# Benchtop steam autoclave, class B

**Who needs it, and why**
- Small clinics, dental practices and laboratories sterilise wrapped and hollow instruments between jobs. They have a bench and a mains socket, but no plumbing and no technician.

**What it must do**
- Run class B cycles to EN 13060: draw the air out, hold saturated steam at 121 or 134 °C (up to 4 K over), then dry the load.
- Take three layers of instruments at once. Each is up to 320 × 150 × 40 mm and 1.5 kg, and is drawn out by itself.
- Hold at least 2.2 litres of clean water, and as much used water. Staff fill it from above and empty it from the front.

**Safety**
- No steam unless the door is shut and locked.
- The door cannot be unlocked with more than 0.1 bar inside.
- Vessel and door bear three times the highest working pressure without bursting.
- After a power cut the chamber loses its pressure by itself, and staff can reach the load with a simple tool, but not by accident.

**Handling**
- One hand shuts, latches and opens the door, with 60 N at most.
- The door opens at least 90°.

**Limits**
- With the door shut, and over everything that projects: 550 mm wide, 520 mm high, 800 mm deep.
- 65 kg empty, for two people to lift.
- 2,300 W at most, from a 230 V, 10 A socket.

**Must fit**
- Mains cord with an IEC 60320 C13 connector.
- Drain hose of 6 mm bore.
- USB-A stick for the cycle record.

**Business**
- 1,500 a year.
- Middle price: cost matters, but not ahead of the safety points.
- Processes and suppliers are open.

**Design reasoning**

## What the steam asks for

Saturated steam at 138 °C stands at 2.4 bar over room pressure, so that is the working limit. Over a door seal of about 257 mm it pushes with 0.24 N/mm² × π/4 × 257² = 12.5 kN. The same machine must also hold a vacuum. The door and what holds it therefore come first.

## Design decisions

**1. A round chamber.** A box round three layers has flat sides about 180 mm wide. At 100 MPa they need 180 × √(0.5 × 0.24 / 100) = 6 mm of steel. A round shell of 250 mm bore and 2 mm wall sees 0.24 × 250 / (2 × 2) = 15 MPa round its girth, and an estimated 90 MPa where the stiff rim holds it. I take the round shell, in stainless 304, with a dished end that carries all seven ports. The shell itself has no openings.

**2. Pumps beside the chamber, water above it.** The insulated vessel is 294 mm across. With the 122 mm vacuum pump underneath, the height is 20 (feet) + 1.5 + 122 + 294 + 109 (shelf, tanks, lid) = 546.5 mm, over the limit. A bay on the right takes vacuum pump, condenser and control board, and the cabinet is still only 490 mm wide. Tanks in that bay would put water beside the mains board. On a shelf over the chamber they can be filled from the top, and they drain by gravity to two couplings at the front. A sheet carrier parts the control board from vessel and tanks.

**3. The door load stays in one thick plate.** The cabinet sheet is 1.5 mm and cannot take 12.5 kN. A 15 mm steel front plate carries hinge lugs, keeper lugs and chamber rim. Steam pushes the vessel back against this plate while the door pulls it forward, so the load closes on itself. The hinge side takes 12.5 × 169 / 319 = 6.6 kN, or 3.3 kN on each M8 lug bolt: 90 MPa. Eight 3 mm epoxy-glass washers keep the hot rim off the plate.

**4. A beam across the door, and one claw.** Several clamps round the edge would allow a lighter door, but one handle would have to drive them all. A central handwheel needs several turns. I use a beam of two bars, each 19.2 × 36 mm, from the hinge pin to a latch shaft 319 mm away. With the load spread over the 60 mm block between the bars, the moment is 12.5 kN × 150 × 169 / 319 − 12.5 kN × 60 / 8 = 0.90 kN·m. That gives 108 MPa over 8,290 mm³, under a third of the yield of S355.

The handle turns a claw through 32°. Its flat jaw draws the door in and ends at dead centre on the keeper pin, so pressure does not turn it back. A ball detent holds both end positions.

**5. A gasket that pressure tightens.** A solid ring seals only as hard as the hand has squeezed it. The silicone gasket has two lips, folded by 2 mm on the rim. Steam presses the inner lip; under vacuum, room air presses the outer one. The 3 mm pressed door plate hangs on an M20 × 1.5 stud, so one turn moves it 1.5 mm and sets the squeeze.

**6. A lock that is safe without power.** A spring pushes an 8 mm pin more than 5 mm behind a step on the claw. A solenoid draws it back 7 mm, and is fed through a pressure switch that opens above 0.05 bar. A sensor on the pin and a switch on the door, in series, feed the safety relay and the coil that keeps the exhaust valve shut. Without power that valve opens and the chamber vents. A release rod ends in a tube of 5.5 mm bore behind the service flap: a pick reaches it, a finger does not.

**7. Steam made outside the chamber.** Water boiled on the chamber floor would still lie there when drying starts. A drilled stainless block with two 500 W heaters flashes water as it is pumped in: 1,000 W / 2,640 J/g = 0.38 g/s. An 800 W band keeps the wall hot. A dip tube in the lowest port draws off air and condensate, which pass a condenser of copper tubes in aluminium fins on the way to the used-water tank.

**8. Trays on a loose rack.** Three perforated trays hang by their lips on 5 mm wires, 50 mm apart. A second wire over each lip keeps a drawn tray level. The rack lifts out over the rim's 1.5 mm sill.

## Making 1,500 a year

- **Panels, base, shelf, carrier:** punched or laser cut, then folded. One bend radius per sheet, open corners, drawn collars for threads. No stamping dies to pay for.
- **Front plate, bars, lugs, claw:** laser cut from plate. Bars, lugs and claw are ground to thickness because they stack on pins. The beam's bush seats are reamed after welding.
- **Rim, port bosses, hinge pin, latch shaft, lock pin, bushes:** turned. Hinge pin and latch shaft are then hardened, tempered and ground: soft, their steel yields at about 350 MPa, little more than half of what the hinge pin must bear.
- **Shell and dished end:** rolled and seam welded; spun, with its ports drilled afterwards.
- **Door plate:** drawn in a press, with groove and ribs restruck.
- **Door cover, grip, fascia, flap, keys, tanks, lid:** injection moulded in ABS or PP, because they need bosses and ribs. Even walls and draft.
- **Gasket and feet:** compression moulded, with the gasket's parting line off the lips.
- **Rack and pipes:** stainless bar and tube, bent, and straight wire.

**Bought:** pumps, valves, safety valve, heaters, cut-outs, sensors, float switches, solenoid, fan, display, C14 inlet, power switch, USB socket, drain couplings, air filter.

## Building from the vessel outwards

1. Weld the vessel, then drill and tap its rim. Pressure-test it.
2. Screw feet and front panel to the base, and the front plate to the panel.
3. Slide the vessel in from the front and screw it to the plate from behind.
4. Fit heating band, cradle, blanket, port fittings and steam generator.
5. Slide in the shelf with both tanks from behind. Lift the rack in over the sill and add the trays.
6. Hang the door, bolt on the keeper, and set the gasket by turning the plate. Then fit set screw, door cover and lock.
7. Fit power switch, drain couplings, air filter and USB socket to the front panel, then board carrier, fascia, pumps, and the rear panel with its condenser.
8. Lay hoses and harnesses; test for leaks and earth.
9. Close sides and top, and put on the tank lid.

## Check against the brief

| Target | Verdict |
|---|---|
| EN 13060 cycles | To be tested |
| Three layers, 320 × 150 × 40 mm | Met: 358 × 168 mm inside a tray, 47 mm high at the lowest place, under the rack's hoops |
| 1.5 kg a layer | Met: with its tray 20 N, which gives 69 MPa in a rail if it all lies at mid span, against a yield of about 145 MPa for hot 304 |
| 2.2 L in each tank | Met to the overflow, at about 2.6 L. The used-water float signals sooner, perhaps below 2.2 L: its top is drawn 40 mm above the tank's underside, and 2.2 L reach 41 mm. It must be raised to switch between 41 mm and the overflow's 48 mm, then be tested |
| Filled above, emptied in front | Met |
| No steam unless locked | Met by the series circuit |
| No unlocking over 0.1 bar | Met for the solenoid (0.05 bar). Missed for the release rod, which pressure does not block |
| Three times working pressure | To be tested. The beam stays just below yield: 3 × 108 = 324 MPa against 345 MPa for 20 mm plate. The shell at its rim comes to 3 × 90 = 270 MPa, over the 210 MPa at which 304 yields, but far from the 520 MPa at which it breaks. The door plate is still to be worked out; the pins are the other pieces to watch. Taken as free beams at 2.4 bar, the keeper pin sees 2,940 N × 14.3 mm / 170 mm³ = 250 MPa and the hinge pin 3,310 N × 17.9 mm / 267 mm³ = 220 MPa. At three times the pressure the hinge pin sees 3 × 220 = 660 MPa and the latch shaft 3 × 2,940 N × 15.9 mm / 267 mm³ = 525 MPa, or about 570 MPa with its cross-pin hole, so both are hardened and tempered to a yield of at least 700 MPa. The keeper pin sees the most, 3 × 250 = 750 MPa, but is bought as a hardened dowel, which yields at over 1,000 MPa |
| Vents and opens after a power cut | Met: the exhaust valve opens without current, and a pick in the 5.5 mm tube frees the handle |
| 60 N, one hand | To be tested. Estimates: 45 N to shut, 33 N to latch |
| Door opens 90° | Met: 100° |
| 550 × 520 × 800 mm | Met: 496 over the screw heads, 471 over the lid's grip, 700 over the safety valve |
| 65 kg | Met: 58.5 kg |
| 2,300 W | Met: 800 + 1,000 + 120 + 48 W, and about 30 W at 24 V |
| Cord, drain hose, USB | Met with bought parts; the drain hose needs the coupling's plug on its end |
| Middle price | Not costed: pieces, bought parts and labour must be priced before release |

**Weak spots**
- Pushing the release rod cuts the heaters and opens the exhaust, but the handle is free before the pressure is gone. A bolt driven by chamber pressure must block the lock pin above 0.1 bar, whatever pulls it; its size, its spring and the port it shares are still to be worked out.
- The handle forces depend on how stiff the gasket's lips turn out. Over 60 N, the lips must be made thinner.
- The hand must hold the door against the gasket until the claw catches. If one hand cannot do that and turn the handle, the claw must catch earlier.
- The loose rack weighs only about 1 kg. With the other trays out, the last full one tips it when drawn more than about 250 mm, so the hand must carry the tray's front. The rack's rear rises 16 mm, then meets the chamber's roof: over the 337 mm between the hoops that is a tilt of under 3°. This stays open: the rack needs a catch that holds its rear down, which isn't in the model yet.
- The front plate and beam bars weigh about 9 kg. That is the price of the stiff load path.
- Water stands over mains parts. Water pump, heating band, cut-out and cartridge heaters therefore have sealed leads. The cartridge heaters' seals bear 280 °C, as the block can reach 260 °C before its cut-out opens.
- The dip tube's mouth is 1.2 mm off the floor. An estimated 10 ml stays behind for the drying phase. Boiling it off takes about 23 kJ, half a minute of the 800 W band; the cycle tests must confirm a dry load.

To the buyer: the model that follows does not yet have the bolt that blocks the lock pin under pressure. It keeps someone from being scalded, so the autoclave must not be sold until it is built in and tested.

design.py (build123d, millimetres) builds the pieces and their assembly, and ends with product, the parts list, where each made piece names the folder of its shop programs. Its other words: bodies: what moves as one, the first standing still; joins: how the copies of a body hold; joints: a tree, each at 0 in the pose drawn; stops: copies that meet at the end of a range; followers: pushed along until they touch; springs: their two ends; order: each copy with the way it comes from, and how far; show: about six seconds of the product at work; pushed: stays until it is moved on; bends: pressed aside as the other moves; carries: the load of its use; yearly: how many are made in a year; spec: the ratings, loads, sizes and flows of such a product; harnesses: wires and cables with their ends, holds and runs, cut to length; fills: oil, gas, sand, potting or vacuum in a vessel, not drawn. Part 1 of 3:

FILE: design.py
"""Benchtop class B steam autoclave, 23 litres. x from the cabinet's left side, y from its front, z from the bench."""
from math import cos, hypot, radians, sin, sqrt, tan

from build123d import *


X, Y, Z = Vector(1, 0, 0), Vector(0, 1, 0), Vector(0, 0, 1)
UP, DOWN = (Align.CENTER, Align.CENTER, Align.MIN), (Align.CENTER, Align.CENTER, Align.MAX)
CUT = Mode.SUBTRACT

# Cabinet
WIDTH, DEPTH, TOP, FLOOR = 490, 600, 455, 20
SKIN, SHEET, COLLAR_H = 1, 1.5, 1.3  # covers; chassis; its tapped collars
FACE, INSIDE, BACK = SKIN, SKIN + SHEET, DEPTH - SKIN - SHEET  # y of the front panel's faces, and inside the rear panel
BASE_RIM, SEAM, LIP, REAR_LIP = 24, 373.5, 6.5, 20
SKIRT_Z, SKIRT_Y, POST_Y, SIDE_SCREW_Z, TOP_SCREW_Z = 34, (70, 300, 530), 27, 343, 392
LOUVRE, LOUVRE_Y, LOUVRE_Z, LOUVRE_PITCH, LOUVRES = (45, 10, 4), (210, 420), 273, 20, 6
FOOT_D, FOOT_TIP, FEET = 38, 32, [(x, y) for x in (40, 450) for y in (55, 545)]
SKIRT_X, REAR_X, REAR_Z, LID_X, LID_Z = (36, 175, 315, 454), 14, (100, 343), (100, 390), 441  # screws in front and behind
BRIDGE = (24, 6, 4)  # for cable ties
M3, M4, M5, M8 = 3.4, 4.5, 5.5, 9  # clearance holes

# Chamber
CX, CZ, BORE, WALL = 170, 215, 250, 2
RIM_D, RIM_T, RIM_SPIGOT, RIM_PLAY, RIM_PCD, RIM_FACE, RIM_THREAD, SILL = 280, 17, 2.5, 0.6, 268, -2.5, 9, 1.5
SHELL_L, CROWN_R, KNUCKLE_R, SKIRT = 380, 250, 25, 15
SHELL_Y = RIM_FACE + RIM_T - RIM_SPIGOT
END_Y, BAND_Y = SHELL_Y + SHELL_L, 40
G14, G14_CORE, G14_PITCH = 13.16, 11.8, 1.337  # G1/4, ISO 228
BOSS_D, BOSS_L, BOSS_THREAD, BOSS_DRILL, BOSS_BORE, PORT_R, PORT_Y = 20, 32, 12, 16, 6, 75, END_Y + 76
PORT_ANGLES = dict(air=30, safety=90, steam=150, pressure=210, drain=270, probe=330)
PORTS = {name: (CX + PORT_R * cos(radians(a)), PORT_Y, CZ + PORT_R * sin(radians(a))) for name, a in PORT_ANGLES.items()}
PORTS["switch"] = (CX, PORT_Y + 12, CZ)
PLATE_T, PLATE_X, PLATE_H, PLATE_CORNER, HEAT_BREAK = 15, (6, 356), 312, 80, 3
PLATE_Y = RIM_FACE + RIM_T + HEAT_BREAK  # the plate stands off the hot rim on insulating washers, and off the front panel on spacers
PLATE_BACK, PLATE_SCREWS = PLATE_Y + PLATE_T, [(x, CZ + z) for x in (66, 296) for z in (-124, 124)]
RIM_SCREWS = [(CX + RIM_PCD / 2 * cos(radians(a)), CZ + RIM_PCD / 2 * sin(radians(a))) for a in range(0, 360, 30) if a % 90]
CRADLE_Y, CRADLE_W, CRADLE_SCREWS = 370, 200, [(CX + x, 384) for x in (-80, 80)]
HOOP_T, HOOP_B, HOOP_W, HOOP_H, HOOP_R, HOOP_Y = 3, 8, 185, 172, 20, (45, END_Y - 9.5)  # flat bar, which gives the wires a seam to be welded on
WIRE, RAIL_L, RAIL_Z, GUIDE_L, GUIDE_UP = 5, 410, (261, 211, 161), 395, 8
RAIL_X, CROWN_Y = (HOOP_W - HOOP_T - WIRE) / 2, END_Y + SKIRT - sqrt((CROWN_R - KNUCKLE_R) ** 2 - (BORE / 2 - KNUCKLE_R) ** 2)
RAIL_END = CROWN_Y + sqrt(CROWN_R ** 2 - (hypot(RAIL_X, CZ - RAIL_Z[-1]) + WIRE / 2) ** 2)  # the four outermost wires bear on the dished end
HOOP_Z = CZ + HOOP_H / 2 - HOOP_R - sqrt((BORE / 2 - HOOP_R - HOOP_T / 2) ** 2 - (HOOP_W / 2 - HOOP_R) ** 2)
TRAY_W, TRAY_L, TRAY_H, TRAY_T, TRAY_LIP, TRAY_HOLE, TRAY_PITCH, TRAY_GRID, LIFTER_SLOT = 170, 360, 20, 0.8, 5.5, 8, 18, (8, 18), (40, 5)
TRAY_Y = HOOP_Y[1] + HOOP_B / 2 - TRAY_L / 2
HOOP_PATH = [(x * HOOP_W / 2, 0, z * HOOP_H / 2) for x, z in ((0.0005, 1), (1, 1), (1, -1), (-1, -1), (-1, 1), (-0.0005, 1))]
PIPE_D, PIPE_WALL, PIPE_R, DRAIN_REACH, DRAIN_GAP = 6, 1, 15, 44, 1.2
DRAIN_START = Vector(PORTS["drain"]) - Y * (BOSS_L - 8)
DRAIN_PATH = [(0, 0, 0), (0, -DRAIN_REACH, 0), (0, -DRAIN_REACH, PORT_R - BORE / 2 + DRAIN_GAP)]

# Door
DOOR_X, DOOR_Z, FRONT, DOOR_REAR = (3.5, 354), (23.5, 449.5), -62, -6
SHELL, DRAFT, CORNER_R, EDGE_R = 3, 0.6, 5, 3
POCKET_X, POCKET_Z, POCKET_R = 219, 83.2, 26
GRIP_X, GRIP_Z, GRIP_LIP, GRIP_STEP, GRIP_R, GRIP_WALL = 221.5, (25.5, 82.5), 34, 321, 15, 2.5
STUB = (329, -52)  # the screw head under the handle
# Hinge, beam and latch
HINGE, LATCH, KEEPER = (20, -40), (339, -47), (339, -23)
SWING, THROW, SHAFT_D, PLAY, KEEPER_D, CROSS_PIN = 100, 32, 14, 0.04, 12, 5
BAR_T, LUG_T, CLAW_T = 19.2, 14.2, 19.2  # ground from 20 and 15 mm plate, as they stack on the hinge pin and the latch shaft
BAR_GAP, BAR_Y, EYE_R, LOADED_R, KEEPER_R, BAR_SCREW_X = 25, (-58, -22), 11, 13, 9.5, (70, 270)
BUSH_D, BUSH_TIGHT, BUSH_L, BUSH_FLANGE, BUSH_COLLAR = 16, 0.04, BAR_T - 0.5, 21, 2.4
BUSH_BORE = SHAFT_D + BUSH_TIGHT  # it closes in when pressed
HINGE_LUG_Z, KEEPER_LUG_Z, LUG_TAIL, LUG_THREAD = BAR_GAP / 2 + BAR_T + BUSH_COLLAR + 0.2, 12, 16, 21
STOP_SEAT, KEEPER_SEAT, DOWEL_SEAT = 5.98, 11.97, 9.98  # reamed under size for their dowels
DOWEL_D, DOWEL_L, DOWEL_OUT, LUG_SEAT = 10, 20, 6, 10.02
STOP_D, STOP_NOSE = 6, (-14.5, -8.7)  # where the stop pin meets the open beam, from the hinge
DOOR_STOP = Vector(*STOP_NOSE).rotate(Axis.Z, -SWING)
CLAW_R, DETENT_R, DETENT_ANGLE, BALL_D, DIMPLE_D, DIMPLE_DEEP = 17, 22, 152, 4.5, 3.5, 1.5
DETENT_WIRE, DETENT_L = 0.7, 9.5  # the ball plunger's spring
REACH = KEEPER[1] - LATCH[1]
DETENT = Vector(DETENT_R, 0).rotate(Axis.Z, DETENT_ANGLE)
CLAW_STOP = Vector(-CLAW_R - STOP_D / 2, REACH).rotate(Axis.Z, THROW)
LEVER_T, LEVER_Z, LEVER_Y, LEVER_SCREW_X = 15, 51, (-50, -42), (250, 305)
BLOCK, STUD_D, STUD_PITCH, STUD_END = (60, 30, BAR_GAP), 20, 1.5, -50
DISH_T, DISH_R, DISH_Y, DISH_H, DISH_FLAT, GROOVE, RIBS = 3, 139, -16, 36, 55, (122, 136, 8), 8
PAD_D, PAD_T, HUB_D, NECK_D, SQUEEZE, FELT_D, FELT_T = 100, 10, 40, 24, 2, 276, 3
LINER_T, COVER_BOSSES = 2, {(17, 37): 26, (17, 436): 447, (179, 436): 447, (341, 436): 447, (320, 110): 86, (204, 37): 26}  # each with the z of its wall
SHIELD_R, SHIELD_END, STEP_X = 44, 19.5, -4.5  # the claw's shield, and the step at its end that the lock pin drops behind
LOCK_D, LOCK_IN, LOCK_STROKE, COLLAR_D, COLLAR, SOLENOID_Y, BRACKET_W, BRACKET_T = 8, 6, 7, 18, (12, 20), 75, 20, 2.5
LOCK_X = LATCH[0] + STEP_X - 1 - LOCK_D / 2
BRACKET_X, LOCK_SCREWS, SOLENOID_SCREW_Y = LOCK_X + 11, [(x, CZ) for x in (356, 372)], (SOLENOID_Y + 10, SOLENOID_Y + 30)
SENSOR_Y, SENSOR_GAP, DOOR_SWITCH, SWITCH_L = PLATE_BACK + COLLAR[0] + 1, 0.4, (335, 285), 44
SENSOR_IN = BRACKET_X + BRACKET_T - LOCK_X - COLLAR_D / 2 - SENSOR_GAP
ROD_D, ROD_R, ROD_ARM, ROD_LEG, ROD_IN, ROD_WAY = 4, 8, 70, 57, 7, X.rotate(Axis.Y, 56)
ROD_START = Vector(LOCK_X, PLATE_BACK + sum(COLLAR) / 2, CZ) + ROD_WAY * (COLLAR_D / 2 - ROD_IN)
ROD_PATH, RELEASE = [(0, 0, 0), (0, 0, ROD_ARM), (ROD_LEG, 0, ROD_ARM)], ROD_START + ROD_WAY * ROD_ARM - Y * ROD_LEG
HINGE_GRIP, CLIP_D, CLIP_T, PIN_HEAD, PIN_TAIL = 2 * (HINGE_LUG_Z + LUG_T), 10, 1.2, (18, 3), 4.5
SHAFT_L = CZ + BAR_GAP / 2 + BAR_T - LEVER_Z
PAD_Y = DISH_Y + DISH_H - DISH_T - PAD_T
STUD_STEPS = [(HUB_D, -5, 0), (NECK_D, -21, -5), (17.8, -24, -21), (STUD_D, STUD_END - PAD_Y, -24)]
GASKET_H = RIM_FACE - DISH_Y - DISH_T + SQUEEZE
LOCK_L = PLATE_BACK - (LATCH[1] + SHIELD_R - LOCK_IN)
LOCK_STEPS = [(LOCK_D, -LOCK_L, 0), (11, 0, COLLAR[0]), (COLLAR_D, *COLLAR), (3, COLLAR[1], COLLAR[1] + 1.6), (4, COLLAR[1] + 1.6, COLLAR[1] + 8)]
SPRING_Y = PLATE_BACK + COLLAR[1]
SPRING_D, SPRING_WIRE, SPRING_L = 10, 0.6, SOLENOID_Y - SPRING_Y

# Fascia
FASCIA_X, FASCIA_REAR, FLAP_TOP, FLAP_D, FLAP_R = (355, 486.5), -2, 196, 7, 4
PAD_X, PAD_Z, KEYPAD, KEYPAD_T, WINDOW, WINDOW_Z = 420, 352, (97, 108), 0.5, (70, 35), 375
KEY_L, KEY_H, KEY_X, KEY_Z, KEY_FLANGE, KEY_TRAVEL = 30.5, 17, 36, (340, 319), 1.4, 0.8
FLAP_BACK, FLAP_X, FLAP_Z = FRONT + FLAP_D, (FASCIA_X[0] + 0.6, FASCIA_X[1] - 0.5), (DOOR_Z[0] + 4, FLAP_TOP - 0.5)
# Behind the fascia and the flap
FLAP_PIVOT, FLAP_PIN, FLAP_SEAT, FLAP_PIN_L, FLAP_SWING = (359.7, -58), 2.5, 2.6, 175, 122
HEEL_Y, GUARD_D, GUARD_BORE = FLAP_BACK + 2.5, 10, 5.5
FASCIA_BOSSES, MAGNET, FINGER_X = [(x, z) for x in (372, 470) for z in (52, 432)], (470, 52), 445
LCD, LCD_Z, PANEL_Y, PANEL_BOARD, PANEL_Z, PCB = (77, 47, 9.5), 376.5, -52, (100, 112), 356, 1.6
PANEL_HOLES = [(-45, -50), (45, -50), (-45, 50), (45, 50), (0, -26.5)]
PANEL_NETS = ["+5V", "GND", "LCD_CS", "LCD_DATA", "LCD_CLOCK", "LCD_RESET", "UP", "MODE", "DOWN", "ENTER"]
ROCKER, USB, FILTER, DRAINS, GROMMET, GROMMET_D = (462, 122), (462, 168), (410, 150), [(400, 90), (440, 90)], (420, 265), 32
# Inside the power switch, from the rocker's axis
ROCK, POLES, TRUNNION_D, STEM_W, STEM_L, PLUNGER_D, PLUNGER_L = 20, (-5, 5), 2, 4.6, 10.5, 3, 6
KNIFE, WELL, WELL_Y, BLADE, EAR_H, TOGGLE_WIRE, TOGGLE_L = 14, 18, 10, (4, 19.6, 0.8), 5.5, 0.4, 8
STEM, BLADE_SEAT = Rot(-ROCK / 2, 0, 0), Pos(0, 0, -KNIFE) * Rot(ROCK / 2, 0, 0)
NOSE = (KNIFE * cos(radians(ROCK / 2)) - BLADE[2] - PLUNGER_D / 2) / cos(radians(ROCK))  # the centre of a plunger's round end
EAR_Y = STEM_W / 2 * cos(radians(ROCK)) + STEM_L * sin(radians(ROCK)) - KNIFE * sin(radians(ROCK / 2)) + PLAY  # just clear of the stem at rest
SWITCH_SEAT = Plane((ROCKER[0], FACE, ROCKER[1]), X, -Y).location
TOGGLE_SEATS = [SWITCH_SEAT * STEM * Pos(x, 0, PLUNGER_L - NOSE) for x in POLES]

# Water, steam and power
SHELF_X, SHELF_Z, SHELF_SCREW_X, SHELF_SCREW_Z = (20, 372), 373, (60, 330), 389
TANK, TANK_WALL, TANK_R, TANK_RIM, TANK_FOOT, TANK_X, TANK_Y = (156, 390, 56), 2.5, 15, 5, 10, (108, 281), 345
TANK_Z = SHELF_Z + SHEET + TANK_FOOT
TANK_FEET, TANK_BOSS, FLOAT_Y, OUTLET_Y = [(x, y) for x in (-55, 55) for y in (-120, 120)], 8, 130, 172
OUTLETS, GLANDS = [(x, OUTLET_Y) for x in (-45, 45)], [(0, FLOAT_Y), (0, OUTLET_Y)]
VENT_D, VENT_R, VENT_Z, OVERFLOW = 12, 24, 326, 48
VENT_PATH = [(0, OUTLET_Y, OVERFLOW), (0, OUTLET_Y, VENT_Z - TANK_Z), (0, DEPTH + 12 - TANK_Y, VENT_Z - TANK_Z)]
G12, G12_PITCH, NECK, NECK_Y, NECK_H = 20.96, 1.814, (110, 90), -115, 16
BOILER, BOILER_AT, HEATER_D, HEATER_L, HEATER_Y, BOILER_DRILL = (130, 56, 40), (170, 528, 65.5), 10, 110, 19, 120
BOILER_FEET, OUTLET_X, CUTOUT_X, BOILER_PROBE_X, SET_SCREW_X, SPACER_H = [(-115, 10), (-15, -10)], -112, -55, -85, -20, 24
UNION_L, UNION_IN, EXTENSION, BARB_L = 22, 10, 100, 14
PIPE_START = Vector(BOILER_AT) + (OUTLET_X, 0, BOILER[2] / 2 + UNION_L - UNION_IN)
PIPE_END = Vector(PORTS["steam"]) + (0, UNION_L - UNION_IN, 0) - PIPE_START
STEAM_PATH = [(0, 0, 0), (0, 0, PIPE_END.Z), (PIPE_END.X, 0, PIPE_END.Z), PIPE_END]
COIL_X, COIL_Z, COIL_Y, TUBE_D, TUBE_PITCH, TUBE_L, SHROUD, SHROUD_Y = 385, 260, 581, 6, 30, 155, 128, 560
FIN, FIN_T, FIN_PITCH, FINS, FIN_HOLE, FAN_HOLES = (120, 24), 0.2, 2, 60, TUBE_D - 0.09, 105
TUBES = [(i - 1.5) * TUBE_PITCH for i in range(4)]
SHROUD_SCREWS = [(COIL_X + x, COIL_Z + z) for x in (-76, 76) for z in (-55, 55)]
VACUUM_AT, VACUUM_FEET = (432, 365), [(x, y) for x in (-32, 32) for y in (-60, 60)]
VACUUM_PORTS = [(x, 80, 108) for x in (32, -32)]  # inlet, outlet
PUMP_AT, PUMP_FEET = (335, 528), [(-32, 0), (32, 0)]
CARRIER_Y, CARRIER_SCREW_Y, CARRIER_SCREW_Z, CARRIER_FOOT_X = (100, 470), (130, 440), 360, 362
BOARD, BOARD_AT, BOARD_HOLES = (200, 130), (382, 220, 260), [(x, y) for x in (-95, 0, 95) for y in (-60, 60)]
CARRIER_TIES, CARRIER_GROMMETS = [(125, 342), (330, 342), (310, 175), (435, 130), (295, 130), (155, 130)], [(385, 322), (365, 185)]
BASE_TIES, SHELF_TIES = [(315, 130), (315, 400), (340, 430)], [(x, 450) for x in (310, 215, 130)]
INLET, EARTH, PUMP_EARTH = (435, 385), (385, 405), (400, 160)
TOOTHED_T, RING_T, NUT_H = 0.5, 1, 3.2  # on an earth stud the teeth lie under the ring, and the incoming wire has a nut of its own

# Places that several pieces share
LUG_BOLTS = [(x, CZ + s * (z + LUG_T / 2)) for x, z in ((HINGE[0], HINGE_LUG_Z), (KEEPER[0], KEEPER_LUG_Z)) for s in (-1, 1)]
BAR_SCREWS = [(x, CZ + s * (BAR_GAP + BAR_T) / 2) for x in BAR_SCREW_X for s in (-1, 1)]
REAR_SCREWS = [(x, z) for x in (REAR_X, WIDTH - REAR_X) for z in REAR_Z] + [(x, LID_Z) for x in LID_X]
PUMP_SCREWS = [(at[0] + x, at[1] + y) for at, feet in ((VACUUM_AT, VACUUM_FEET), (PUMP_AT, PUMP_FEET)) for x, y in feet]
BOILER_SCREWS = [(BOILER_AT[0] + x, BOILER_AT[1] + y) for x, y in BOILER_FEET]
FAN_SCREWS = [(COIL_X + x * FAN_HOLES / 2, COIL_Z + z * FAN_HOLES / 2) for x in (-1, 1) for z in (-1, 1)]
INLET_SCREWS = [(INLET[0] + x, INLET[1]) for x in (-20, 20)]
STANDOFFS = [(BOARD_AT[1] + y, BOARD_AT[2] + z) for y, z in BOARD_HOLES]
DECK, TANK_TOP, BOILER_TOP = FLOOR + SHEET, TANK_Z + TANK[2], BOILER_AT[2] + BOILER[2] / 2
TANK_SEATS = [[Vector(tank + x, TANK_Y + y, TANK_Z - TANK_BOSS) for x, y in OUTLETS + GLANDS] for tank in TANK_X]  # tap, pump, float, vent
SUCTION, DELIVERY = (Vector(*VACUUM_AT, DECK) + p for p in VACUUM_PORTS)
COIL_ENDS = [Vector(COIL_X + SHROUD / 2 + 4 - TUBE_L, COIL_Y, COIL_Z + z) for z in (TUBES[0], TUBES[-1])]
DETENT_AT = Vector(*LATCH, CZ + CLAW_T / 2 + 0.3) + DETENT
BALL = Vector(*LATCH, CZ + CLAW_T / 2 + sqrt(BALL_D ** 2 - DIMPLE_D ** 2) / 2) + DETENT
BALL_SEAT = BALL + Z * sqrt(DETENT_WIRE * (BALL_D - DETENT_WIRE))  # where the spring's end coil lies on it
DETENT_FLOOR = BALL_SEAT + Z * DETENT_L


# ---- Features
def facing(point, way, x_dir=None):
    return Plane(Vector(point), x_dir=x_dir, z_dir=way).location if x_dir else Plane(Vector(point), z_dir=way).location


def front_view(y):
    """A sketch plane at y, with x to the right and z up; it looks toward the front."""
    return Plane.XZ.offset(-y)


def block(xs, ys, zs, mode=Mode.ADD):
    with Locations((min(xs), min(ys), min(zs))):
        Box(*(abs(b - a) for a, b in (xs, ys, zs)), align=Align.MIN, mode=mode)


def rods(d, way, length, points, mode=Mode.ADD):
    with Locations(*[facing(p, way) for p in points]):
        Cylinder(d / 2, length, align=UP, mode=mode)


def holes(d, way, depth, points):
    rods(d, way, depth, points, CUT)


def drilled(d, way, depth, points):
    """Blind holes that end in the drill's point."""
    holes(d, way, depth, points)
    with Locations(*[facing(Vector(p) + way * depth, way) for p in points]):
        Cone(d / 2, 0, 0.3 * d, align=UP, mode=CUT)


def tapped(d, core, way, thread, depth, points):
    drilled(core, way, depth, points)
    holes(d, way, thread, points)


def collars(d, way, points):
    """Tapped collars, drawn out of the chassis sheet; the points lie on the face that the screw enters."""
    rods(d + SHEET, way, SHEET + COLLAR_H, points)
    holes(d, way, SHEET + COLLAR_H, points)


def posts(d, way, length, points, draft=DRAFT, mode=Mode.ADD):
    """Drafted bosses, d across at the tip."""
    with Locations(*[facing(p, way) for p in points]):
        Cone(d / 2 + length * tan(radians(draft)), d / 2, length, align=UP, mode=mode)


def rib(start, end, root, tip, thick):
    """A drafted rib between two places (x, z), that stands from y = root toward the back."""
    with BuildSketch(front_view(root).reverse()) as foot:
        SlotArc(Edge.make_line(*(front_view(root).reverse().to_local_coords(Vector(x, root, z)) for x, z in (start, end))), thick)
    extrude(foot.sketch, tip - root, taper=DRAFT)


def turned(*steps):
    """Steps (diameter, from, to) along z."""
    for d, start, end in steps:
        rods(d, Z, end - start, [(0, 0, start)])


def hexagon(flats, start, end, mode=Mode.ADD):
    with BuildSketch(Plane.XY.offset(start)) as section:
        RegularPolygon(flats / 2, 6, major_radius=False)
    extrude(section.sketch, end - start, mode=mode)


def flange(corner, out, turn, width, leg, t):
    """A right-angle bend of inside radius t, with its leg; corner is the middle of the outside edge."""
    with BuildSketch(Plane(corner, out, out.cross(turn))) as section:
        with Locations((-2 * t, 2 * t)):
            Circle(2 * t)
            Circle(t, mode=CUT)
        Rectangle(2 * t, 2 * t, align=(Align.MAX, Align.MIN), mode=Mode.INTERSECT)
        with Locations((0, 2 * t)):
            Rectangle(t, leg - 2 * t, align=(Align.MAX, Align.MIN))
    extrude(section.sketch, width / 2, both=True)


def lanced(size, planes, t, open_sides):
    """Louvres (one side cut) or bridges (two), on planes that lie in the sheet's far face."""
    length, width, high = size
    with BuildPart() as form:
        Wedge(length, high, width, high, 0 if open_sides == 2 else width, length - high, width, rotation=(90, 0, 0), align=(Align.CENTER, Align.MIN, Align.CENTER))
    add([p.offset(t) * form.part for p in planes])
    add([p * form.part for p in planes], mode=CUT)


def bent(points, radius, d, wall=0):
    """Wire or tube along the points."""
    with BuildPart() as part:
        with BuildLine() as path:
            FilletPolyline(*points, radius=radius)
        with BuildSketch(Plane(points[0], z_dir=Vector(points[1]) - Vector(points[0]))):
            Circle(d / 2)
            if wall:
                Circle(d / 2 - wall, mode=CUT)
        sweep(path=path.wire())
    return part.part


# ---- Cabinet
def make_base():
    with BuildPart() as part:
        edge = SKIN + 2 * SHEET
        block((edge, WIDTH - edge), (INSIDE + 2 * SHEET, BACK - 2 * SHEET), (FLOOR, FLOOR + SHEET))
        for x, out in ((SKIN, -X), (WIDTH - SKIN, X)):
            flange((x, DEPTH / 2, FLOOR), out, Z, BACK - INSIDE - 4 * SHEET, BASE_RIM, SHEET)
            collars(4, -out, [(x, y, SKIRT_Z) for y in SKIRT_Y])
        for y, out in ((INSIDE, -Y), (BACK, Y)):
            flange((WIDTH / 2, y, FLOOR), out, Z, WIDTH - 2 * edge, BASE_RIM, SHEET)
            collars(4, -out, [(x, y, SKIRT_Z) for x in SKIRT_X])
        collars(5, Z, [(x, y, FLOOR) for x, y in FEET])
        collars(4, -Z, [(x, y, DECK) for x, y in CRADLE_SCREWS + [(CARRIER_FOOT_X, y) for y in CARRIER_SCREW_Y]])
        for d, points in ((M4, PUMP_SCREWS), (M5, BOILER_SCREWS)):
            holes(d, Z, SHEET, [(x, y, FLOOR) for x, y in points])
        lanced(BRIDGE, [Plane((x, y, FLOOR), Y, Z) for x, y in BASE_TIES], SHEET, 2)
    return part.part


def end_panel(y, out):
    """The flanged blank of the front and rear panels."""
    edge, top = SKIN + 2 * SHEET, TOP - SKIN
    block((edge, WIDTH - edge), (y, y - out.Y * SHEET), (FLOOR, top - 2 * SHEET))
    low = FLOOR + BASE_RIM + SHEET
    for x, side in ((SKIN, -X), (WIDTH - SKIN, X)):
        flange((x, y, (low + top) / 2 - SHEET), side, -out, top - 2 * SHEET - low, 36, SHEET)
    flange((WIDTH / 2, y, top), Z, -out, WIDTH - 2 * edge, 20, SHEET)
    holes(M4, -out, SHEET, [(x, y, SKIRT_Z) for x in SKIRT_X] + [(x, y, SHELF_SCREW_Z) for x in SHELF_SCREW_X])


def make_front_panel():
    with BuildPart() as part:
        end_panel(FACE, -Y)
        for d, points in ((RIM_D + 2, [(CX, CZ)]), (M4, PLATE_SCREWS), (M5, [*FASCIA_BOSSES, (RELEASE.X, RELEASE.Z)]), (LOCK_D + 2, [(LOCK_X, CZ)]),
                          (12.5, [DOOR_SWITCH, FILTER, *DRAINS]), (16.5, [USB]), (GROMMET_D, [GROMMET])):
            holes(d, Y, SHEET, [(x, FACE, z) for x, z in points])
        with BuildSketch(front_view(INSIDE)), Locations(*LUG_BOLTS):
            Rectangle(LUG_TAIL + 2, LUG_T + 2)  # the lugs pass, and stand on the bare plate
        extrude(amount=SHEET, mode=CUT)
        block((ROCKER[0] - 11, ROCKER[0] + 11), (FACE, INSIDE), (ROCKER[1] - 15, ROCKER[1] + 15), CUT)
        for x, way in ((SKIN, X), (WIDTH - SKIN, -X)):
            collars(4, way, [(x, POST_Y, z) for z in (SIDE_SCREW_Z, TOP_SCREW_Z)])
    return part.part


def make_rear_panel():
    with BuildPart() as part:
        end_panel(BACK + SHEET, Y)
        for d, points in ((4, REAR_SCREWS), (3, INLET_SCREWS)):
            collars(d, -Y, [(x, BACK + SHEET, z) for x, z in points])
        for d, points in ((4, [EARTH]), (M4, SHROUD_SCREWS), (VENT_D + 2, [(x, VENT_Z) for x in TANK_X]), (24, [PORTS["safety"][::2]])):
            holes(d, Y, SHEET, [(x, BACK, z) for x, z in points])
        block((INLET[0] - 14, INLET[0] + 14), (BACK, DEPTH), (INLET[1] - 16, INLET[1] + 16), CUT)
        with BuildSketch(front_view(BACK + SHEET)), Locations((COIL_X, COIL_Z)), GridLocations(40, 8, 3, 15):
            SlotOverall(35, 4)  # the condenser's air outlet
        extrude(amount=SHEET, mode=CUT)
    return part.part


def cover_side(x, out, zs, front_lip, rear_lip):
    for y, way, (low, high), leg in ((0, -Y, front_lip, LIP), (DEPTH, Y, rear_lip, REAR_LIP)):
        flange((x, y, (low + high) / 2), way, -out, high - low, leg, SKIN)
    holes(M4, -out, SKIN, [(x, y, z) for y, z in zs])


def side_panel(x, out):
    with BuildPart() as part:
        zs = (FLOOR, SEAM - 0.5)
        block((x, x - out.X * SKIN), (2 * SKIN, DEPTH - 2 * SKIN), zs)
        cover_side(x, out, [(y, SKIRT_Z) for y in SKIRT_Y] + [(POST_Y, SIDE_SCREW_Z)], zs, zs)
        holes(M4, -Y, SKIN, [(x - out.X * REAR_X, DEPTH, z) for z in REAR_Z])
        lanced(LOUVRE, louvre_planes(x, out), SKIN, 1)
    return part.part


def louvre_planes(x, out):
    return [Plane((x, y, LOUVRE_Z - i * LOUVRE_PITCH), out.cross(-Z), -out) for y in LOUVRE_Y for i in range(LOUVRES)]


def make_right_panel():
    return side_panel(WIDTH, X)


def make_left_panel():
    return side_panel(0, -X)


def make_top_cover():
    with BuildPart() as part:
        edge, low = 2 * SKIN, SEAM + 0.5
        block((edge, WIDTH - edge), (edge, DEPTH - edge), (TOP - SKIN, TOP))
        flange((WIDTH / 2, 0, TOP), -Y, -Z, WIDTH - 2 * edge, LIP, SKIN)
        flange((WIDTH / 2, DEPTH, TOP), Y, -Z, WIDTH - 2 * edge, REAR_LIP, SKIN)
        for x, out in ((0, -X), (WIDTH, X)):
            flange((x, DEPTH / 2, TOP), out, -Z, DEPTH - 2 * edge, TOP - low, SKIN)
            cover_side(x, out, [(POST_Y, TOP_SCREW_Z)], (low, TOP - LIP - 3), (low, TOP - REAR_LIP - 1))
        holes(M4, -Y, SKIN, [(x, DEPTH, LID_Z) for x in LID_X])
        with BuildSketch(Plane.XY.offset(TOP)), Locations((TANK_X[1], TANK_Y + NECK_Y)):
            RectangleRounded(NECK[0] + 2, NECK[1] + 2, TANK_R + 1)  # for the tank's neck
        extrude(amount=-SKIN, mode=CUT)
    return part.part


def make_foot():
    with BuildPart() as part:
        Cone(FOOT_TIP / 2, FOOT_D / 2, FLOOR, align=UP)
        fillet(part.edges().sort_by(Axis.Z)[0], 2)
        posts(13, Z, 13, [(0, 0, 0)], 2, CUT)
        holes(M5, Z, FLOOR, [(0, 0, 0)])
    return part.part


def make_shelf():
    with BuildPart() as part:
        left, right = SHELF_X
        block((left + 2 * SHEET, right - 2 * SHEET), (INSIDE + 2 * SHEET, BACK - 2 * SHEET), (SHELF_Z, SHELF_Z + SHEET))
        for x, out in ((left, -X), (right, X)):
            flange((x, DEPTH / 2, SHELF_Z + SHEET), out, -Z, DEPTH - 40, 24, SHEET)
        for y, out in ((INSIDE, -Y), (BACK, Y)):
            flange(((left + right) / 2, y, SHELF_Z), out, Z, right - left - 4 * SHEET, 24, SHEET)
            collars(4, -out, [(x, y, SHELF_SCREW_Z) for x in SHELF_SCREW_X])
        collars(4, -X, [(right, y, CARRIER_SCREW_Z) for y in CARRIER_SCREW_Y])
        for d, points in ((M4, TANK_FEET), (26, OUTLETS), (34, GLANDS)):
            holes(d, Z, SHEET, [(tank + x, TANK_Y + y, SHELF_Z) for tank in TANK_X for x, y in points])
        lanced(BRIDGE, [Plane((x, y, SHELF_Z + SHEET), X, -Z) for x, y in SHELF_TIES], SHEET, 2)
    return part.part


def make_carrier():  # it parts the wet side from the boards
    with BuildPart() as part:
        x, floor = SHELF_X[1], FLOOR + SHEET
        block((x, x + SHEET), CARRIER_Y, (floor + 2 * SHEET, SHELF_Z - 3))
        flange((x + SHEET, sum(CARRIER_Y) / 2, floor), -Z, -X, CARRIER_Y[1] - CARRIER_Y[0], 20, SHEET)
        holes(M4, Z, SHEET, [(CARRIER_FOOT_X, y, floor) for y in CARRIER_SCREW_Y])
        for d, points in ((M4, [(y, CARRIER_SCREW_Z) for y in CARRIER_SCREW_Y]), (4.2, STANDOFFS), (4, [PUMP_EARTH]), (GROMMET_D, CARRIER_GROMMETS)):
            holes(d, X, SHEET, [(x, y, z) for y, z in points])
        lanced(BRIDGE, [Plane((x, y, z), Y, X) for y, z in CARRIER_TIES], SHEET, 2)
    return part.part


# ---- Chamber. The round pieces lie along z, from the door toward the back.
def make_front_plate():
    with BuildPart() as part:
        with BuildSketch(front_view(PLATE_BACK)) as outline, Locations((PLATE_X[0], CZ)):
            Rectangle(PLATE_X[1] - PLATE_X[0], PLATE_H, align=(Align.MIN, Align.CENTER))
            chamfer(outline.vertices(), PLATE_CORNER)
            Rectangle(LOCK_SCREWS[-1][0] + 10 - PLATE_X[0], BRACKET_W + 4, align=(Align.MIN, Align.CENTER))
            fillet(outline.vertices(), 6)
        extrude(amount=PLATE_T)
        for d, points in ((BORE + 2 * WALL + 4, [(CX, CZ)]), (DOWEL_SEAT, LUG_BOLTS), (M5, RIM_SCREWS), (4, PLATE_SCREWS + LOCK_SCREWS),
                          (LOCK_D + 0.2, [(LOCK_X, CZ)]), (12, [DOOR_SWITCH])):
            holes(d, Y, PLATE_T, [(x, PLATE_Y, z) for x, z in points])
    return part.part


def make_rim():  # its sill keeps the last water in; the shell is welded to it from inside, so no crevice is wetted
    with BuildPart() as part:
        turned((RIM_D, 0, RIM_T))
        holes(BORE - 2 * SILL, Z, RIM_T, [(0, 0, 0)])
        chamfer(part.faces().sort_by(Axis.Z)[0].edges(), 1)
        holes(BORE + 2 * WALL + RIM_PLAY, -Z, RIM_SPIGOT, [(0, 0, RIM_T)])
        tapped(5, 4.2, -Z, RIM_THREAD, RIM_THREAD + 2, [(x - CX, z - CZ, RIM_T) for x, z in RIM_SCREWS])
    return part.part


def make_shell():
    with BuildPart() as part:
        turned((BORE + 2 * WALL, 0, SHELL_L))
        holes(BORE, Z, SHELL_L, [(0, 0, 0)])
    return part.part


def head_arcs(grow):
    """Knuckle and crown of the torispherical end, grow outside its inner face: start, middle and end of each, as (r, z)."""
    knuckle = Vector(BORE / 2 - KNUCKLE_R, SKIRT)
    crown = Vector(0, SKIRT - sqrt((CROWN_R - KNUCKLE_R) ** 2 - knuckle.X ** 2))
    joint = X.get_angle(knuckle - crown)
    return [[centre + (X * (r + grow)).rotate(Axis.Z, a) for a in (start, (start + end) / 2, end)]
            for centre, r, start, end in ((knuckle, KNUCKLE_R, 0, joint), (crown, CROWN_R, joint, 90))]


def head(grow, start=0):
    with BuildPart() as part:
        with BuildSketch(Plane.XZ):
            with BuildLine():
                knuckle, crown = head_arcs(grow)
                ThreePointArc(*knuckle)
                ThreePointArc(*crown)
                Polyline(crown[2], (0, start), (knuckle[0].X, start), knuckle[0])
            make_face()
        revolve()
    return part.part


def make_dished_end():
    with BuildPart() as part:
        add(head(WALL))
        add(head(0), mode=CUT)
        holes(BOSS_D, Z, 80, [(x - CX, CZ - z, 0) for x, _, z in PORTS.values()])
    return part.part


def make_port_boss():  # takes G1/4 fittings
    with BuildPart() as part:
        turned((BOSS_D, -BOSS_L, 0))
        chamfer(part.edges().sort_by(Axis.Z)[-1], 0.5)
        tapped(G14, G14_CORE, -Z, BOSS_THREAD, BOSS_DRILL, [(0, 0, 0)])
        holes(BOSS_BORE, -Z, BOSS_L, [(0, 0, 0)])
    return part.part


def make_drain_tube():  # from the lowest port down; its mouth faces the floor, and leaves about 10 ml
    return bent(DRAIN_PATH, PIPE_R, PIPE_D, PIPE_WALL)


def make_cradle():
    with BuildPart() as part:
        floor = FLOOR + SHEET
        block((CX - CRADLE_W / 2, CX + CRADLE_W / 2), (CRADLE_Y, CRADLE_Y + SHEET), (floor + 2 * SHEET, CZ - 90))
        flange((CX, CRADLE_Y, floor), -Z, Y, CRADLE_W, 24, SHEET)
        holes(BORE + 2 * WALL, Y, SHEET, [(CX, CRADLE_Y, CZ)])
        holes(M4, Z, SHEET, [(x, y, floor) for x, y in CRADLE_SCREWS])
    return part.part


def make_hoop():
    with BuildPart() as part:
        with BuildLine() as path:
            FilletPolyline(*HOOP_PATH, radius=HOOP_R)
        with BuildSketch(Plane(HOOP_PATH[0], Z, X)):
            Rectangle(HOOP_T, HOOP_B)
        sweep(path=path.wire())
    return part.part


def make_rail(length=RAIL_L):
    with BuildPart() as part:
        turned((WIRE, 0, length))
    return part.part


def make_guide():  # lies over a tray's lip, and keeps the drawn tray level
    return make_rail(GUIDE_L)


def make_back_stop():
    return make_rail(HOOP_H + HOOP_T)


def make_tray():
    with BuildPart() as part:
        t = TRAY_T
        with BuildSketch():
            Rectangle(TRAY_W - 4 * t, TRAY_L - 4 * t)
            with GridLocations(TRAY_PITCH, TRAY_PITCH, *TRAY_GRID):
                Circle(TRAY_HOLE / 2, mode=CUT)
        extrude(amount=t)
        for s in (-1, 1):
            flange((0, s * TRAY_L / 2, 0), Y * s, Z, TRAY_W - 4 * t, TRAY_H, t)
            flange((s * TRAY_W / 2, 0, 0), X * s, Z, TRAY_L - 4 * t, TRAY_H - t, t)
            flange((s * (TRAY_W / 2 - t), 0, TRAY_H + t), Z, X * s, TRAY_L - 4 * t, TRAY_LIP, t)
        with BuildSketch(Plane.XZ), Locations((0, TRAY_H - 7)):
            SlotOverall(*LIFTER_SLOT)  # a tray lifter hooks in here
        extrude(amount=TRAY_L / 2, both=True, mode=CUT)
    return part.part


# ---- Door
def door_outline(inset):
    with BuildSketch(front_view(DOOR_REAR)) as outline:
        (left, right), (low, high) = DOOR_X, DOOR_Z
        left, right, low, high, x, z = left + inset, right - inset, low + inset, high - inset, POCKET_X - inset, POCKET_Z + inset
        with BuildLine():
            FilletPolyline((left, low), (x, low), (x, z), (right, z), (right, high), (left, high), close=True,
                           radius=[POCKET_R + inset if i == 2 else CORNER_R - inset for i in range(6)])
        make_face()
    return outline.sketch.face()


def moulded(outline, depth, edge):
    """A drafted body from its rear outline toward the front, with a rounded front edge."""
    with BuildPart() as part:
        extrude(outline if outline.normal_at().Y < 0 else -outline, depth, taper=DRAFT)
        fillet(part.faces().sort_by(Axis.Y)[0].edges(), edge)
    return part.part


def door_body():
    return moulded(door_outline(0), DOOR_REAR - FRONT, EDGE_R)


def make_door_cover():
    with BuildPart() as part:
        add(door_body())
        add(moulded(door_outline(SHELL), DOOR_REAR - FRONT - SHELL, 1), mode=CUT)
        liner, inner = BAR_Y[1], FRONT + SHELL
        # Bosses, and openings for liner, hinge, keeper and shaft
        posts(8, Y, liner - inner, [(x, inner, z) for x, z in COVER_BOSSES])
        for (x, z), wall in COVER_BOSSES.items():
            rib((x, z), (x, wall), inner, liner - 8, 1.8)
        posts(2.8, -Y, liner - inner, [(x, liner, z) for x, z in COVER_BOSSES], mode=CUT)
        block((POCKET_X - 5, WIDTH), (liner, 0), (DOOR_Z[0] + SHELL + 0.3, POCKET_Z + 8), CUT)
        block((DOOR_X[1] - 6, WIDTH), (liner + 3, 0), (0, TOP), CUT)
        for xs, y, half in (((0, 12), inner + 1, 54), ((DOOR_X[1] - 8, WIDTH), -39, 31)):
            with BuildSketch(Plane.YZ.offset(xs[0])):
                Polygon((y, CZ - half), (0, CZ - half - 2), (0, CZ + half + 2), (y, CZ + half), align=None)
            extrude(amount=xs[1] - xs[0], mode=CUT)
        with BuildSketch(Plane.XY.offset(POCKET_Z - 2)), Locations(LATCH):
            Circle(8)
            Polygon((-8, 0), (8, 0), (8.5, 25), (-8.5, 25), align=None)
        extrude(amount=8, mode=CUT)
    return part.part


def grip_body(inset=0):
    with BuildPart() as part:
        left, right, rear = GRIP_X + inset, LATCH[0] + GRIP_R - inset, LATCH[1]
        low, high, lip, step = GRIP_Z[0] + inset, GRIP_Z[1] - inset, GRIP_LIP + inset, GRIP_STEP + inset
        with BuildSketch(front_view(rear)):
            with BuildLine():
                FilletPolyline((left, lip), (step, lip), (step, low), (WIDTH, low), (WIDTH, high), (left, high), close=True,
                               radius=[4 - inset, 3 + inset, 3 - inset, 1, 1, POCKET_R - 2.5 - inset])
            make_face()
        extrude(amount=GRIP_R - inset, taper=DRAFT)
        with BuildSketch(), Locations(LATCH):
            Circle(right - LATCH[0])
            Rectangle(WIDTH, 2 * (right - LATCH[0]), align=(Align.MAX, Align.CENTER))
        extrude(amount=TOP, mode=Mode.INTERSECT)
        if not inset:
            face = part.faces().filter_by(Plane.XZ).sort_by(Axis.Y)[0]
            fillet(face.edges().filter_by(lambda e: e.center().X < LATCH[0] - 0.1), 1.5)
    return part.part


def make_grip():
    with BuildPart() as part:
        add(grip_body())
        add(grip_body(GRIP_WALL), mode=CUT)
        # Seats of the lever, and slots for shaft and screw
        inner, z = FRONT + GRIP_WALL, LEVER_Z + LEVER_T / 2
        posts(7, Y, LEVER_Y[0] - inner, [(x, inner, z) for x in LEVER_SCREW_X])
        for x in (seat + side for seat in LEVER_SCREW_X for side in (-2.5, 2.5)):  # ribs lead the fingers' pull from the lip into the lever
            rib((x, GRIP_LIP + 1.5), (x, GRIP_Z[1] - 1.5), inner, LEVER_Y[0], 1.5)
        holes(2.8, Y, LEVER_Y[0] - inner, [(x, inner, z) for x in LEVER_SCREW_X])
        for x in (STUB[0] - 2.6, STUB[0] + 2.6):
            rib((x, GRIP_Z[0] + 1.5), (x, LEVER_Z - 0.9), inner, LATCH[1], 1.8)
        for at, d, z in ((LATCH, SHAFT_D + 1, GRIP_Z[1] - 4), (STUB, M3 - 0.2, GRIP_Z[0])):
            with BuildSketch(Plane.XY.offset(z)), Locations(at):
                Circle(d / 2)
                Polygon((-d / 2, 0), (d / 2, 0), (d / 2 + 0.1, 6), (-d / 2 - 0.1, 6), align=None)
            extrude(amount=4, mode=CUT)
    return part.part


def make_liner():  # its corner is the back of the handle's pocket
    with BuildPart() as part:
        with BuildSketch(front_view(BAR_Y[1] + LINER_T)) as outline:
            (left, right), (low, high) = DOOR_X, DOOR_Z
            with Locations(((left + right) / 2, (low + high) / 2)):
                Rectangle(right - left - 8, high - low - 8)
            with Locations((0, CZ)):
                Rectangle(68, HINGE_GRIP + 8, mode=CUT)
            with Locations((WIDTH, CZ)):
                Rectangle(380, 62, mode=CUT)
            fillet(outline.vertices(), 3)
            with Locations((POCKET_X + 1, low + 0.5)):
                RectangleRounded(right - POCKET_X - 5, 20, 2, align=Align.MIN)
        extrude(amount=LINER_T)
        for d, points in ((M4, [*COVER_BOSSES, *BAR_SCREWS]), (NECK_D + 4, [(CX, CZ)])):
            holes(d, Y, LINER_T, [(x, BAR_Y[1], z) for x, z in points])
    return part.part


def make_door_felt():  # glass-fibre felt between the hot plate and the liner
    with BuildPart() as part:
        turned((FELT_D, 0, FELT_T))
        holes(NECK_D + 1, Z, FELT_T, [(0, 0)])
        holes(10, Z, FELT_T, [(x - CX, z - CZ) for x, z in BAR_SCREWS])
    return part.part


# ---- Hinge, beam, latch and lock
def make_bar():  # about the hinge's axis; both eyes are thickened behind, where their pins bear
    with BuildPart() as part:
        latch, (front, rear) = Vector(LATCH) - Vector(HINGE), (y - HINGE[1] for y in BAR_Y)
        nose_x, nose_y = STOP_NOSE[0] - 1, STOP_NOSE[1] - STOP_D / 2
        with BuildSketch():
            Polygon((nose_x, front), (latch.X, front), latch + Y * LOADED_R, latch + (-9, LOADED_R), (latch.X - 15, rear), (LOADED_R, rear), (0, LOADED_R),
                    (0, nose_y), (nose_x, nose_y), align=None)
            Circle(LOADED_R)
            with Locations(latch + Y * (LOADED_R - EYE_R) / 2):
                SlotOverall(EYE_R + LOADED_R, 2 * EYE_R, rotation=90)
        extrude(amount=BAR_T)
        for d, points in ((BUSH_D, [(0, 0), latch]), (8, [latch + DETENT]), (STOP_SEAT, [latch + CLAW_STOP])):
            holes(d, Z, BAR_T, points)
        tapped(4, 3.3, -Y, 8, 10, [(x - HINGE[0], rear, BAR_T / 2) for x in BAR_SCREW_X])
    return part.part


def make_beam_block():
    with BuildPart() as part:
        Box(*BLOCK)
        holes(STUD_D, Y, BLOCK[1], [(0, -BLOCK[1] / 2, 0)])
        holes(6, X, BLOCK[0] / 2, [(0, 0, 0)])
    return part.part


def lug(y, r, pin):
    """An eye at y, whose tail passes the front panel and takes a hollow dowel and its bolt."""
    with BuildSketch() as outline:
        Circle(r)
        side = [(r, 0), (r, FACE - y - 14), (LUG_TAIL / 2, FACE - y - 6), (LUG_TAIL / 2, PLATE_Y - y)]
        Polygon(*side, *[(-u, v) for u, v in side[::-1]], align=None)
    extrude(outline.sketch, LUG_T)
    holes(pin, Z, LUG_T, [(0, 0)])
    seat = [(0, PLATE_Y - y, LUG_T / 2)]
    tapped(8, 6.8, -Y, LUG_THREAD, LUG_THREAD + 2, seat)
    drilled(LUG_SEAT, -Y, DOWEL_OUT + 1, seat)


def make_hinge_lug():
    with BuildPart() as part:
        lug(HINGE[1], EYE_R, SHAFT_D)
        holes(STOP_SEAT, Z, LUG_T, [DOOR_STOP])
    return part.part


def make_keeper_lug():
    with BuildPart() as part:
        lug(KEEPER[1], KEEPER_R, KEEPER_SEAT)
    return part.part


def make_bush():
    with BuildPart() as part:
        turned((BUSH_D + BUSH_TIGHT, -BUSH_L, 0), (BUSH_FLANGE, 0, BUSH_COLLAR))
        chamfer(part.edges().sort_by(Axis.Z)[0], 0.5)
        holes(BUSH_BORE, Z, 2 * BAR_T, [(0, 0, -BAR_T)])
    return part.part


def make_hinge_pin():
    with BuildPart() as part:
        d, groove = SHAFT_D - PLAY, -HINGE_GRIP - 0.2
        turned((PIN_HEAD[0], 0, PIN_HEAD[1]), (d, groove, 0), (CLIP_D, groove - CLIP_T - 0.05, groove), (d, -HINGE_GRIP - PIN_TAIL, groove - CLIP_T - 0.05))
        chamfer(part.edges().sort_by(Axis.Z)[0], 0.8)
    return part.part


def make_latch_shaft():
    with BuildPart() as part:
        turned((SHAFT_D - PLAY, 0, SHAFT_L))
        holes(CROSS_PIN, Y, 20, [(0, -10, LEVER_T / 2)])
        holes(CROSS_PIN, X, 20, [(-10, 0, CZ - LEVER_Z)])
    return part.part

def make_claw():  # its flat jaw draws the keeper pin in and ends at dead centre; short of that, its shield holds the lock pin back
    with BuildPart() as part:
        r, jaw, root = KEEPER_D / 2, REACH + KEEPER_D / 2, Vector(-EYE_R, 0).rotate(Axis.Z, 14)
        tail, floor = Vector(DETENT_R + 4, 0).rotate(Axis.Z, DETENT_ANGLE + 10), SHIELD_R - LOCK_IN - 0.5
        step, end = (STEP_X, sqrt(SHIELD_R ** 2 - STEP_X ** 2)), (Y * SHIELD_R).rotate(Axis.Z, -SHIELD_END)
        with BuildSketch():
            with Locations((0, REACH)):
                Circle(CLAW_R)
            with Locations((-CLAW_R, 0)):
                Rectangle(CLAW_R, floor, align=Align.MIN, mode=Mode.INTERSECT)
            with BuildLine():
                Polyline(step, (STEP_X, floor), (-CLAW_R + 1, REACH), tail + (2, 6), tail, root, (EYE_R, 0), (EYE_R, REACH - r - 5.5), (5, REACH - r - 1.5), (0, REACH - r),
                         (0, jaw), (EYE_R - 3, jaw), (EYE_R - 0.5, jaw + 1), end)
                ThreePointArc(end, Y * SHIELD_R, step)
            make_face()
            Circle(EYE_R)
            with Locations((0, REACH)):
                Circle(r, mode=CUT)
        extrude(amount=CLAW_T / 2, both=True)
        holes(SHAFT_D, Z, CLAW_T, [(0, 0, -CLAW_T / 2)])
        holes(CROSS_PIN, -X, 3 * EYE_R, [(EYE_R, 0, 0)])
        drilled(DIMPLE_D, -Z, DIMPLE_DEEP, [DETENT.rotate(Axis.Z, -a) + Z * CLAW_T / 2 for a in (0, THROW)])
    return part.part


def make_lever():  # about the latch shaft
    with BuildPart() as part:
        front, rear = (y - LATCH[1] for y in LEVER_Y)
        end = LEVER_SCREW_X[0] - 8 - LATCH[0]
        with BuildSketch():
            Circle(EYE_R)
            Polygon((end, front), (-26, front), (-14, -9.5), (0, -EYE_R), (0, EYE_R), (-26, rear), (end, rear), align=None)
        extrude(amount=LEVER_T)
        holes(SHAFT_D, Z, LEVER_T, [(0, 0)])
        holes(CROSS_PIN, Y, 2 * EYE_R, [(0, -EYE_R, LEVER_T / 2)])
        holes(3.8, Y, rear - front, [(x - LATCH[0], front, LEVER_T / 2) for x in LEVER_SCREW_X])
        tapped(3, 2.5, Z, 6, 8, [Vector(STUB) - Vector(LATCH)])
    return part.part


def make_door_plate():  # z from the back of its groove toward the chamber
    with BuildPart() as part:
        t, (inner, outer, deep) = DISH_T, GROOVE
        top, shoulder = (DISH_FLAT, DISH_H - t / 2), (inner - t / 2, t + deep - 0.5)
        with BuildSketch(Plane.XZ):
            with BuildLine() as middle:
                FilletPolyline((0, top[1]), top, shoulder, (shoulder[0], t / 2), (outer + t / 2, t / 2), (outer + t / 2, t + deep), radius=[15, 1.5 * t, 1.5 * t, 1.5 * t])
            trace(line_width=t)
        revolve()
        slope = (Vector(shoulder[0], 0, shoulder[1]) - Vector(top[0], 0, top[1])).normalized()
        ridge = Plane(Vector(top[0], 0, top[1]) + slope * 34, slope, slope.cross(Y)).offset(-9)
        with BuildPart(mode=Mode.PRIVATE) as bead:
            add(ridge * capsule(12 + t / 2))
            add(ridge * Pos(0, 0, 8) * Box(90, 40, 30, align=DOWN, mode=Mode.PRIVATE), mode=CUT)
        with PolarLocations(0, RIBS):
            add(bead.part)
            add(ridge * capsule(12 - t / 2), mode=CUT)
    return part.part


def capsule(r, length=30):
    with BuildPart() as part:
        with BuildSketch(Plane.XZ):
            SlotCenterToCenter(length, 2 * r)
            split(bisect_by=Plane.XZ, keep=Keep.TOP)
        revolve(axis=Axis.X)
    return part.part


def make_door_pad():  # spreads the stud's load over the plate's crown
    with BuildPart() as part:
        turned((PAD_D, 0, PAD_T))
    return part.part


def make_door_boss():
    with BuildPart() as part:
        turned(*STUD_STEPS)
        chamfer(part.edges().sort_by(Axis.Z)[0], 1.5)
    return part.part


def make_gasket():  # steam presses the inner lip on the rim; under vacuum the air presses the outer one
    with BuildPart() as part:
        inner, outer, r, back = GROOVE[0] - 0.5, GROOVE[1] + 0.5, (BORE + RIM_D) / 4, 5
        with BuildSketch(Plane.XZ):
            with BuildLine():
                lips = [[(r + s * 2, back), (r + s * 5, GASKET_H), (r + s * 3.8, GASKET_H)] for s in (1, -1)]
                FilletPolyline((inner, 0), (outer, 0), (outer, back), *lips[0], (r, 7.3), *lips[1][::-1], (inner, back),
                               radius=[3, 3, 0.5, 0.5, 0.5, 0.5, 0.9, 0.5, 0.5, 0.5, 0.5], close=True)
            make_face()
            with Locations((inner + 4, 0), (inner + 8.5, 0)):
                SlotOverall(5, 2.5, rotation=90, mode=CUT)
        revolve()
    return part.part


def make_lock_pin():  # the sensor sees its collar only while it is out; with the door shut, that is only behind the claw's step
    with BuildPart() as part:
        turned(*LOCK_STEPS)
        chamfer(part.edges().sort_by(Axis.Z)[0], 0.5)
        tapped(ROD_D, 3.3, -X, ROD_IN + 1.5, ROD_IN + 3, [(COLLAR_D / 2, 0, sum(COLLAR) / 2)])
    return part.part


def make_release_rod():  # its end stands in a tube behind the flap: pushed in with a tool, it frees the handle without power
    return bent(ROD_PATH, ROD_R, ROD_D)


def make_lock_spring():
    return sleeve(SPRING_D, SPRING_D - 2 * SPRING_WIRE, SPRING_L)


def make_lock_bracket():
    with BuildPart() as part:
        t = BRACKET_T
        block((BRACKET_X, BRACKET_X + t), (PLATE_BACK + 2 * t, SOLENOID_Y + 40), (CZ - BRACKET_W / 2, CZ + BRACKET_W / 2))
        flange((BRACKET_X, PLATE_BACK, CZ), -Y, X, BRACKET_W, LOCK_SCREWS[-1][0] + 7.5 - BRACKET_X, t)
        holes(M4, Y, t, [(x, PLATE_BACK, z) for x, z in LOCK_SCREWS])
        holes(M3, X, t, [(BRACKET_X, y, CZ) for y in SOLENOID_SCREW_Y])
        holes(8, X, t, [(BRACKET_X, SENSOR_Y, CZ)])
    return part.part


# ---- Fascia
def panel_outline(xs, zs, y, r):
    with BuildSketch(front_view(y)) as outline, Locations((sum(xs) / 2, sum(zs) / 2)):
        RectangleRounded(xs[1] - xs[0], zs[1] - zs[0], r)
    return outline.sketch.face()


def key_outline(grow):
    with BuildSketch() as outline:
        with BuildLine():
            for s in (-1, 1):
                ThreePointArc((0, s * KEY_H / 2), (14, s * (KEY_H / 2 - 0.7)), (KEY_L - 3.5, s * 5.5))
            ThreePointArc((KEY_L - 3.5, 5.5), (KEY_L, 0), (KEY_L - 3.5, -5.5))
            Line((0, KEY_H / 2), (0, -KEY_H / 2))
        make_face()
        fillet(outline.vertices().group_by(Axis.X)[0], 2)
        fillet(outline.vertices().group_by(Axis.X)[-1], 3)
        if grow:
            offset(amount=grow)
    return outline.sketch.face()


def key_places(y):
    return [facing((PAD_X - s * KEY_X, y, z), -Y, X * s) for z in KEY_Z for s in (1, -1)]
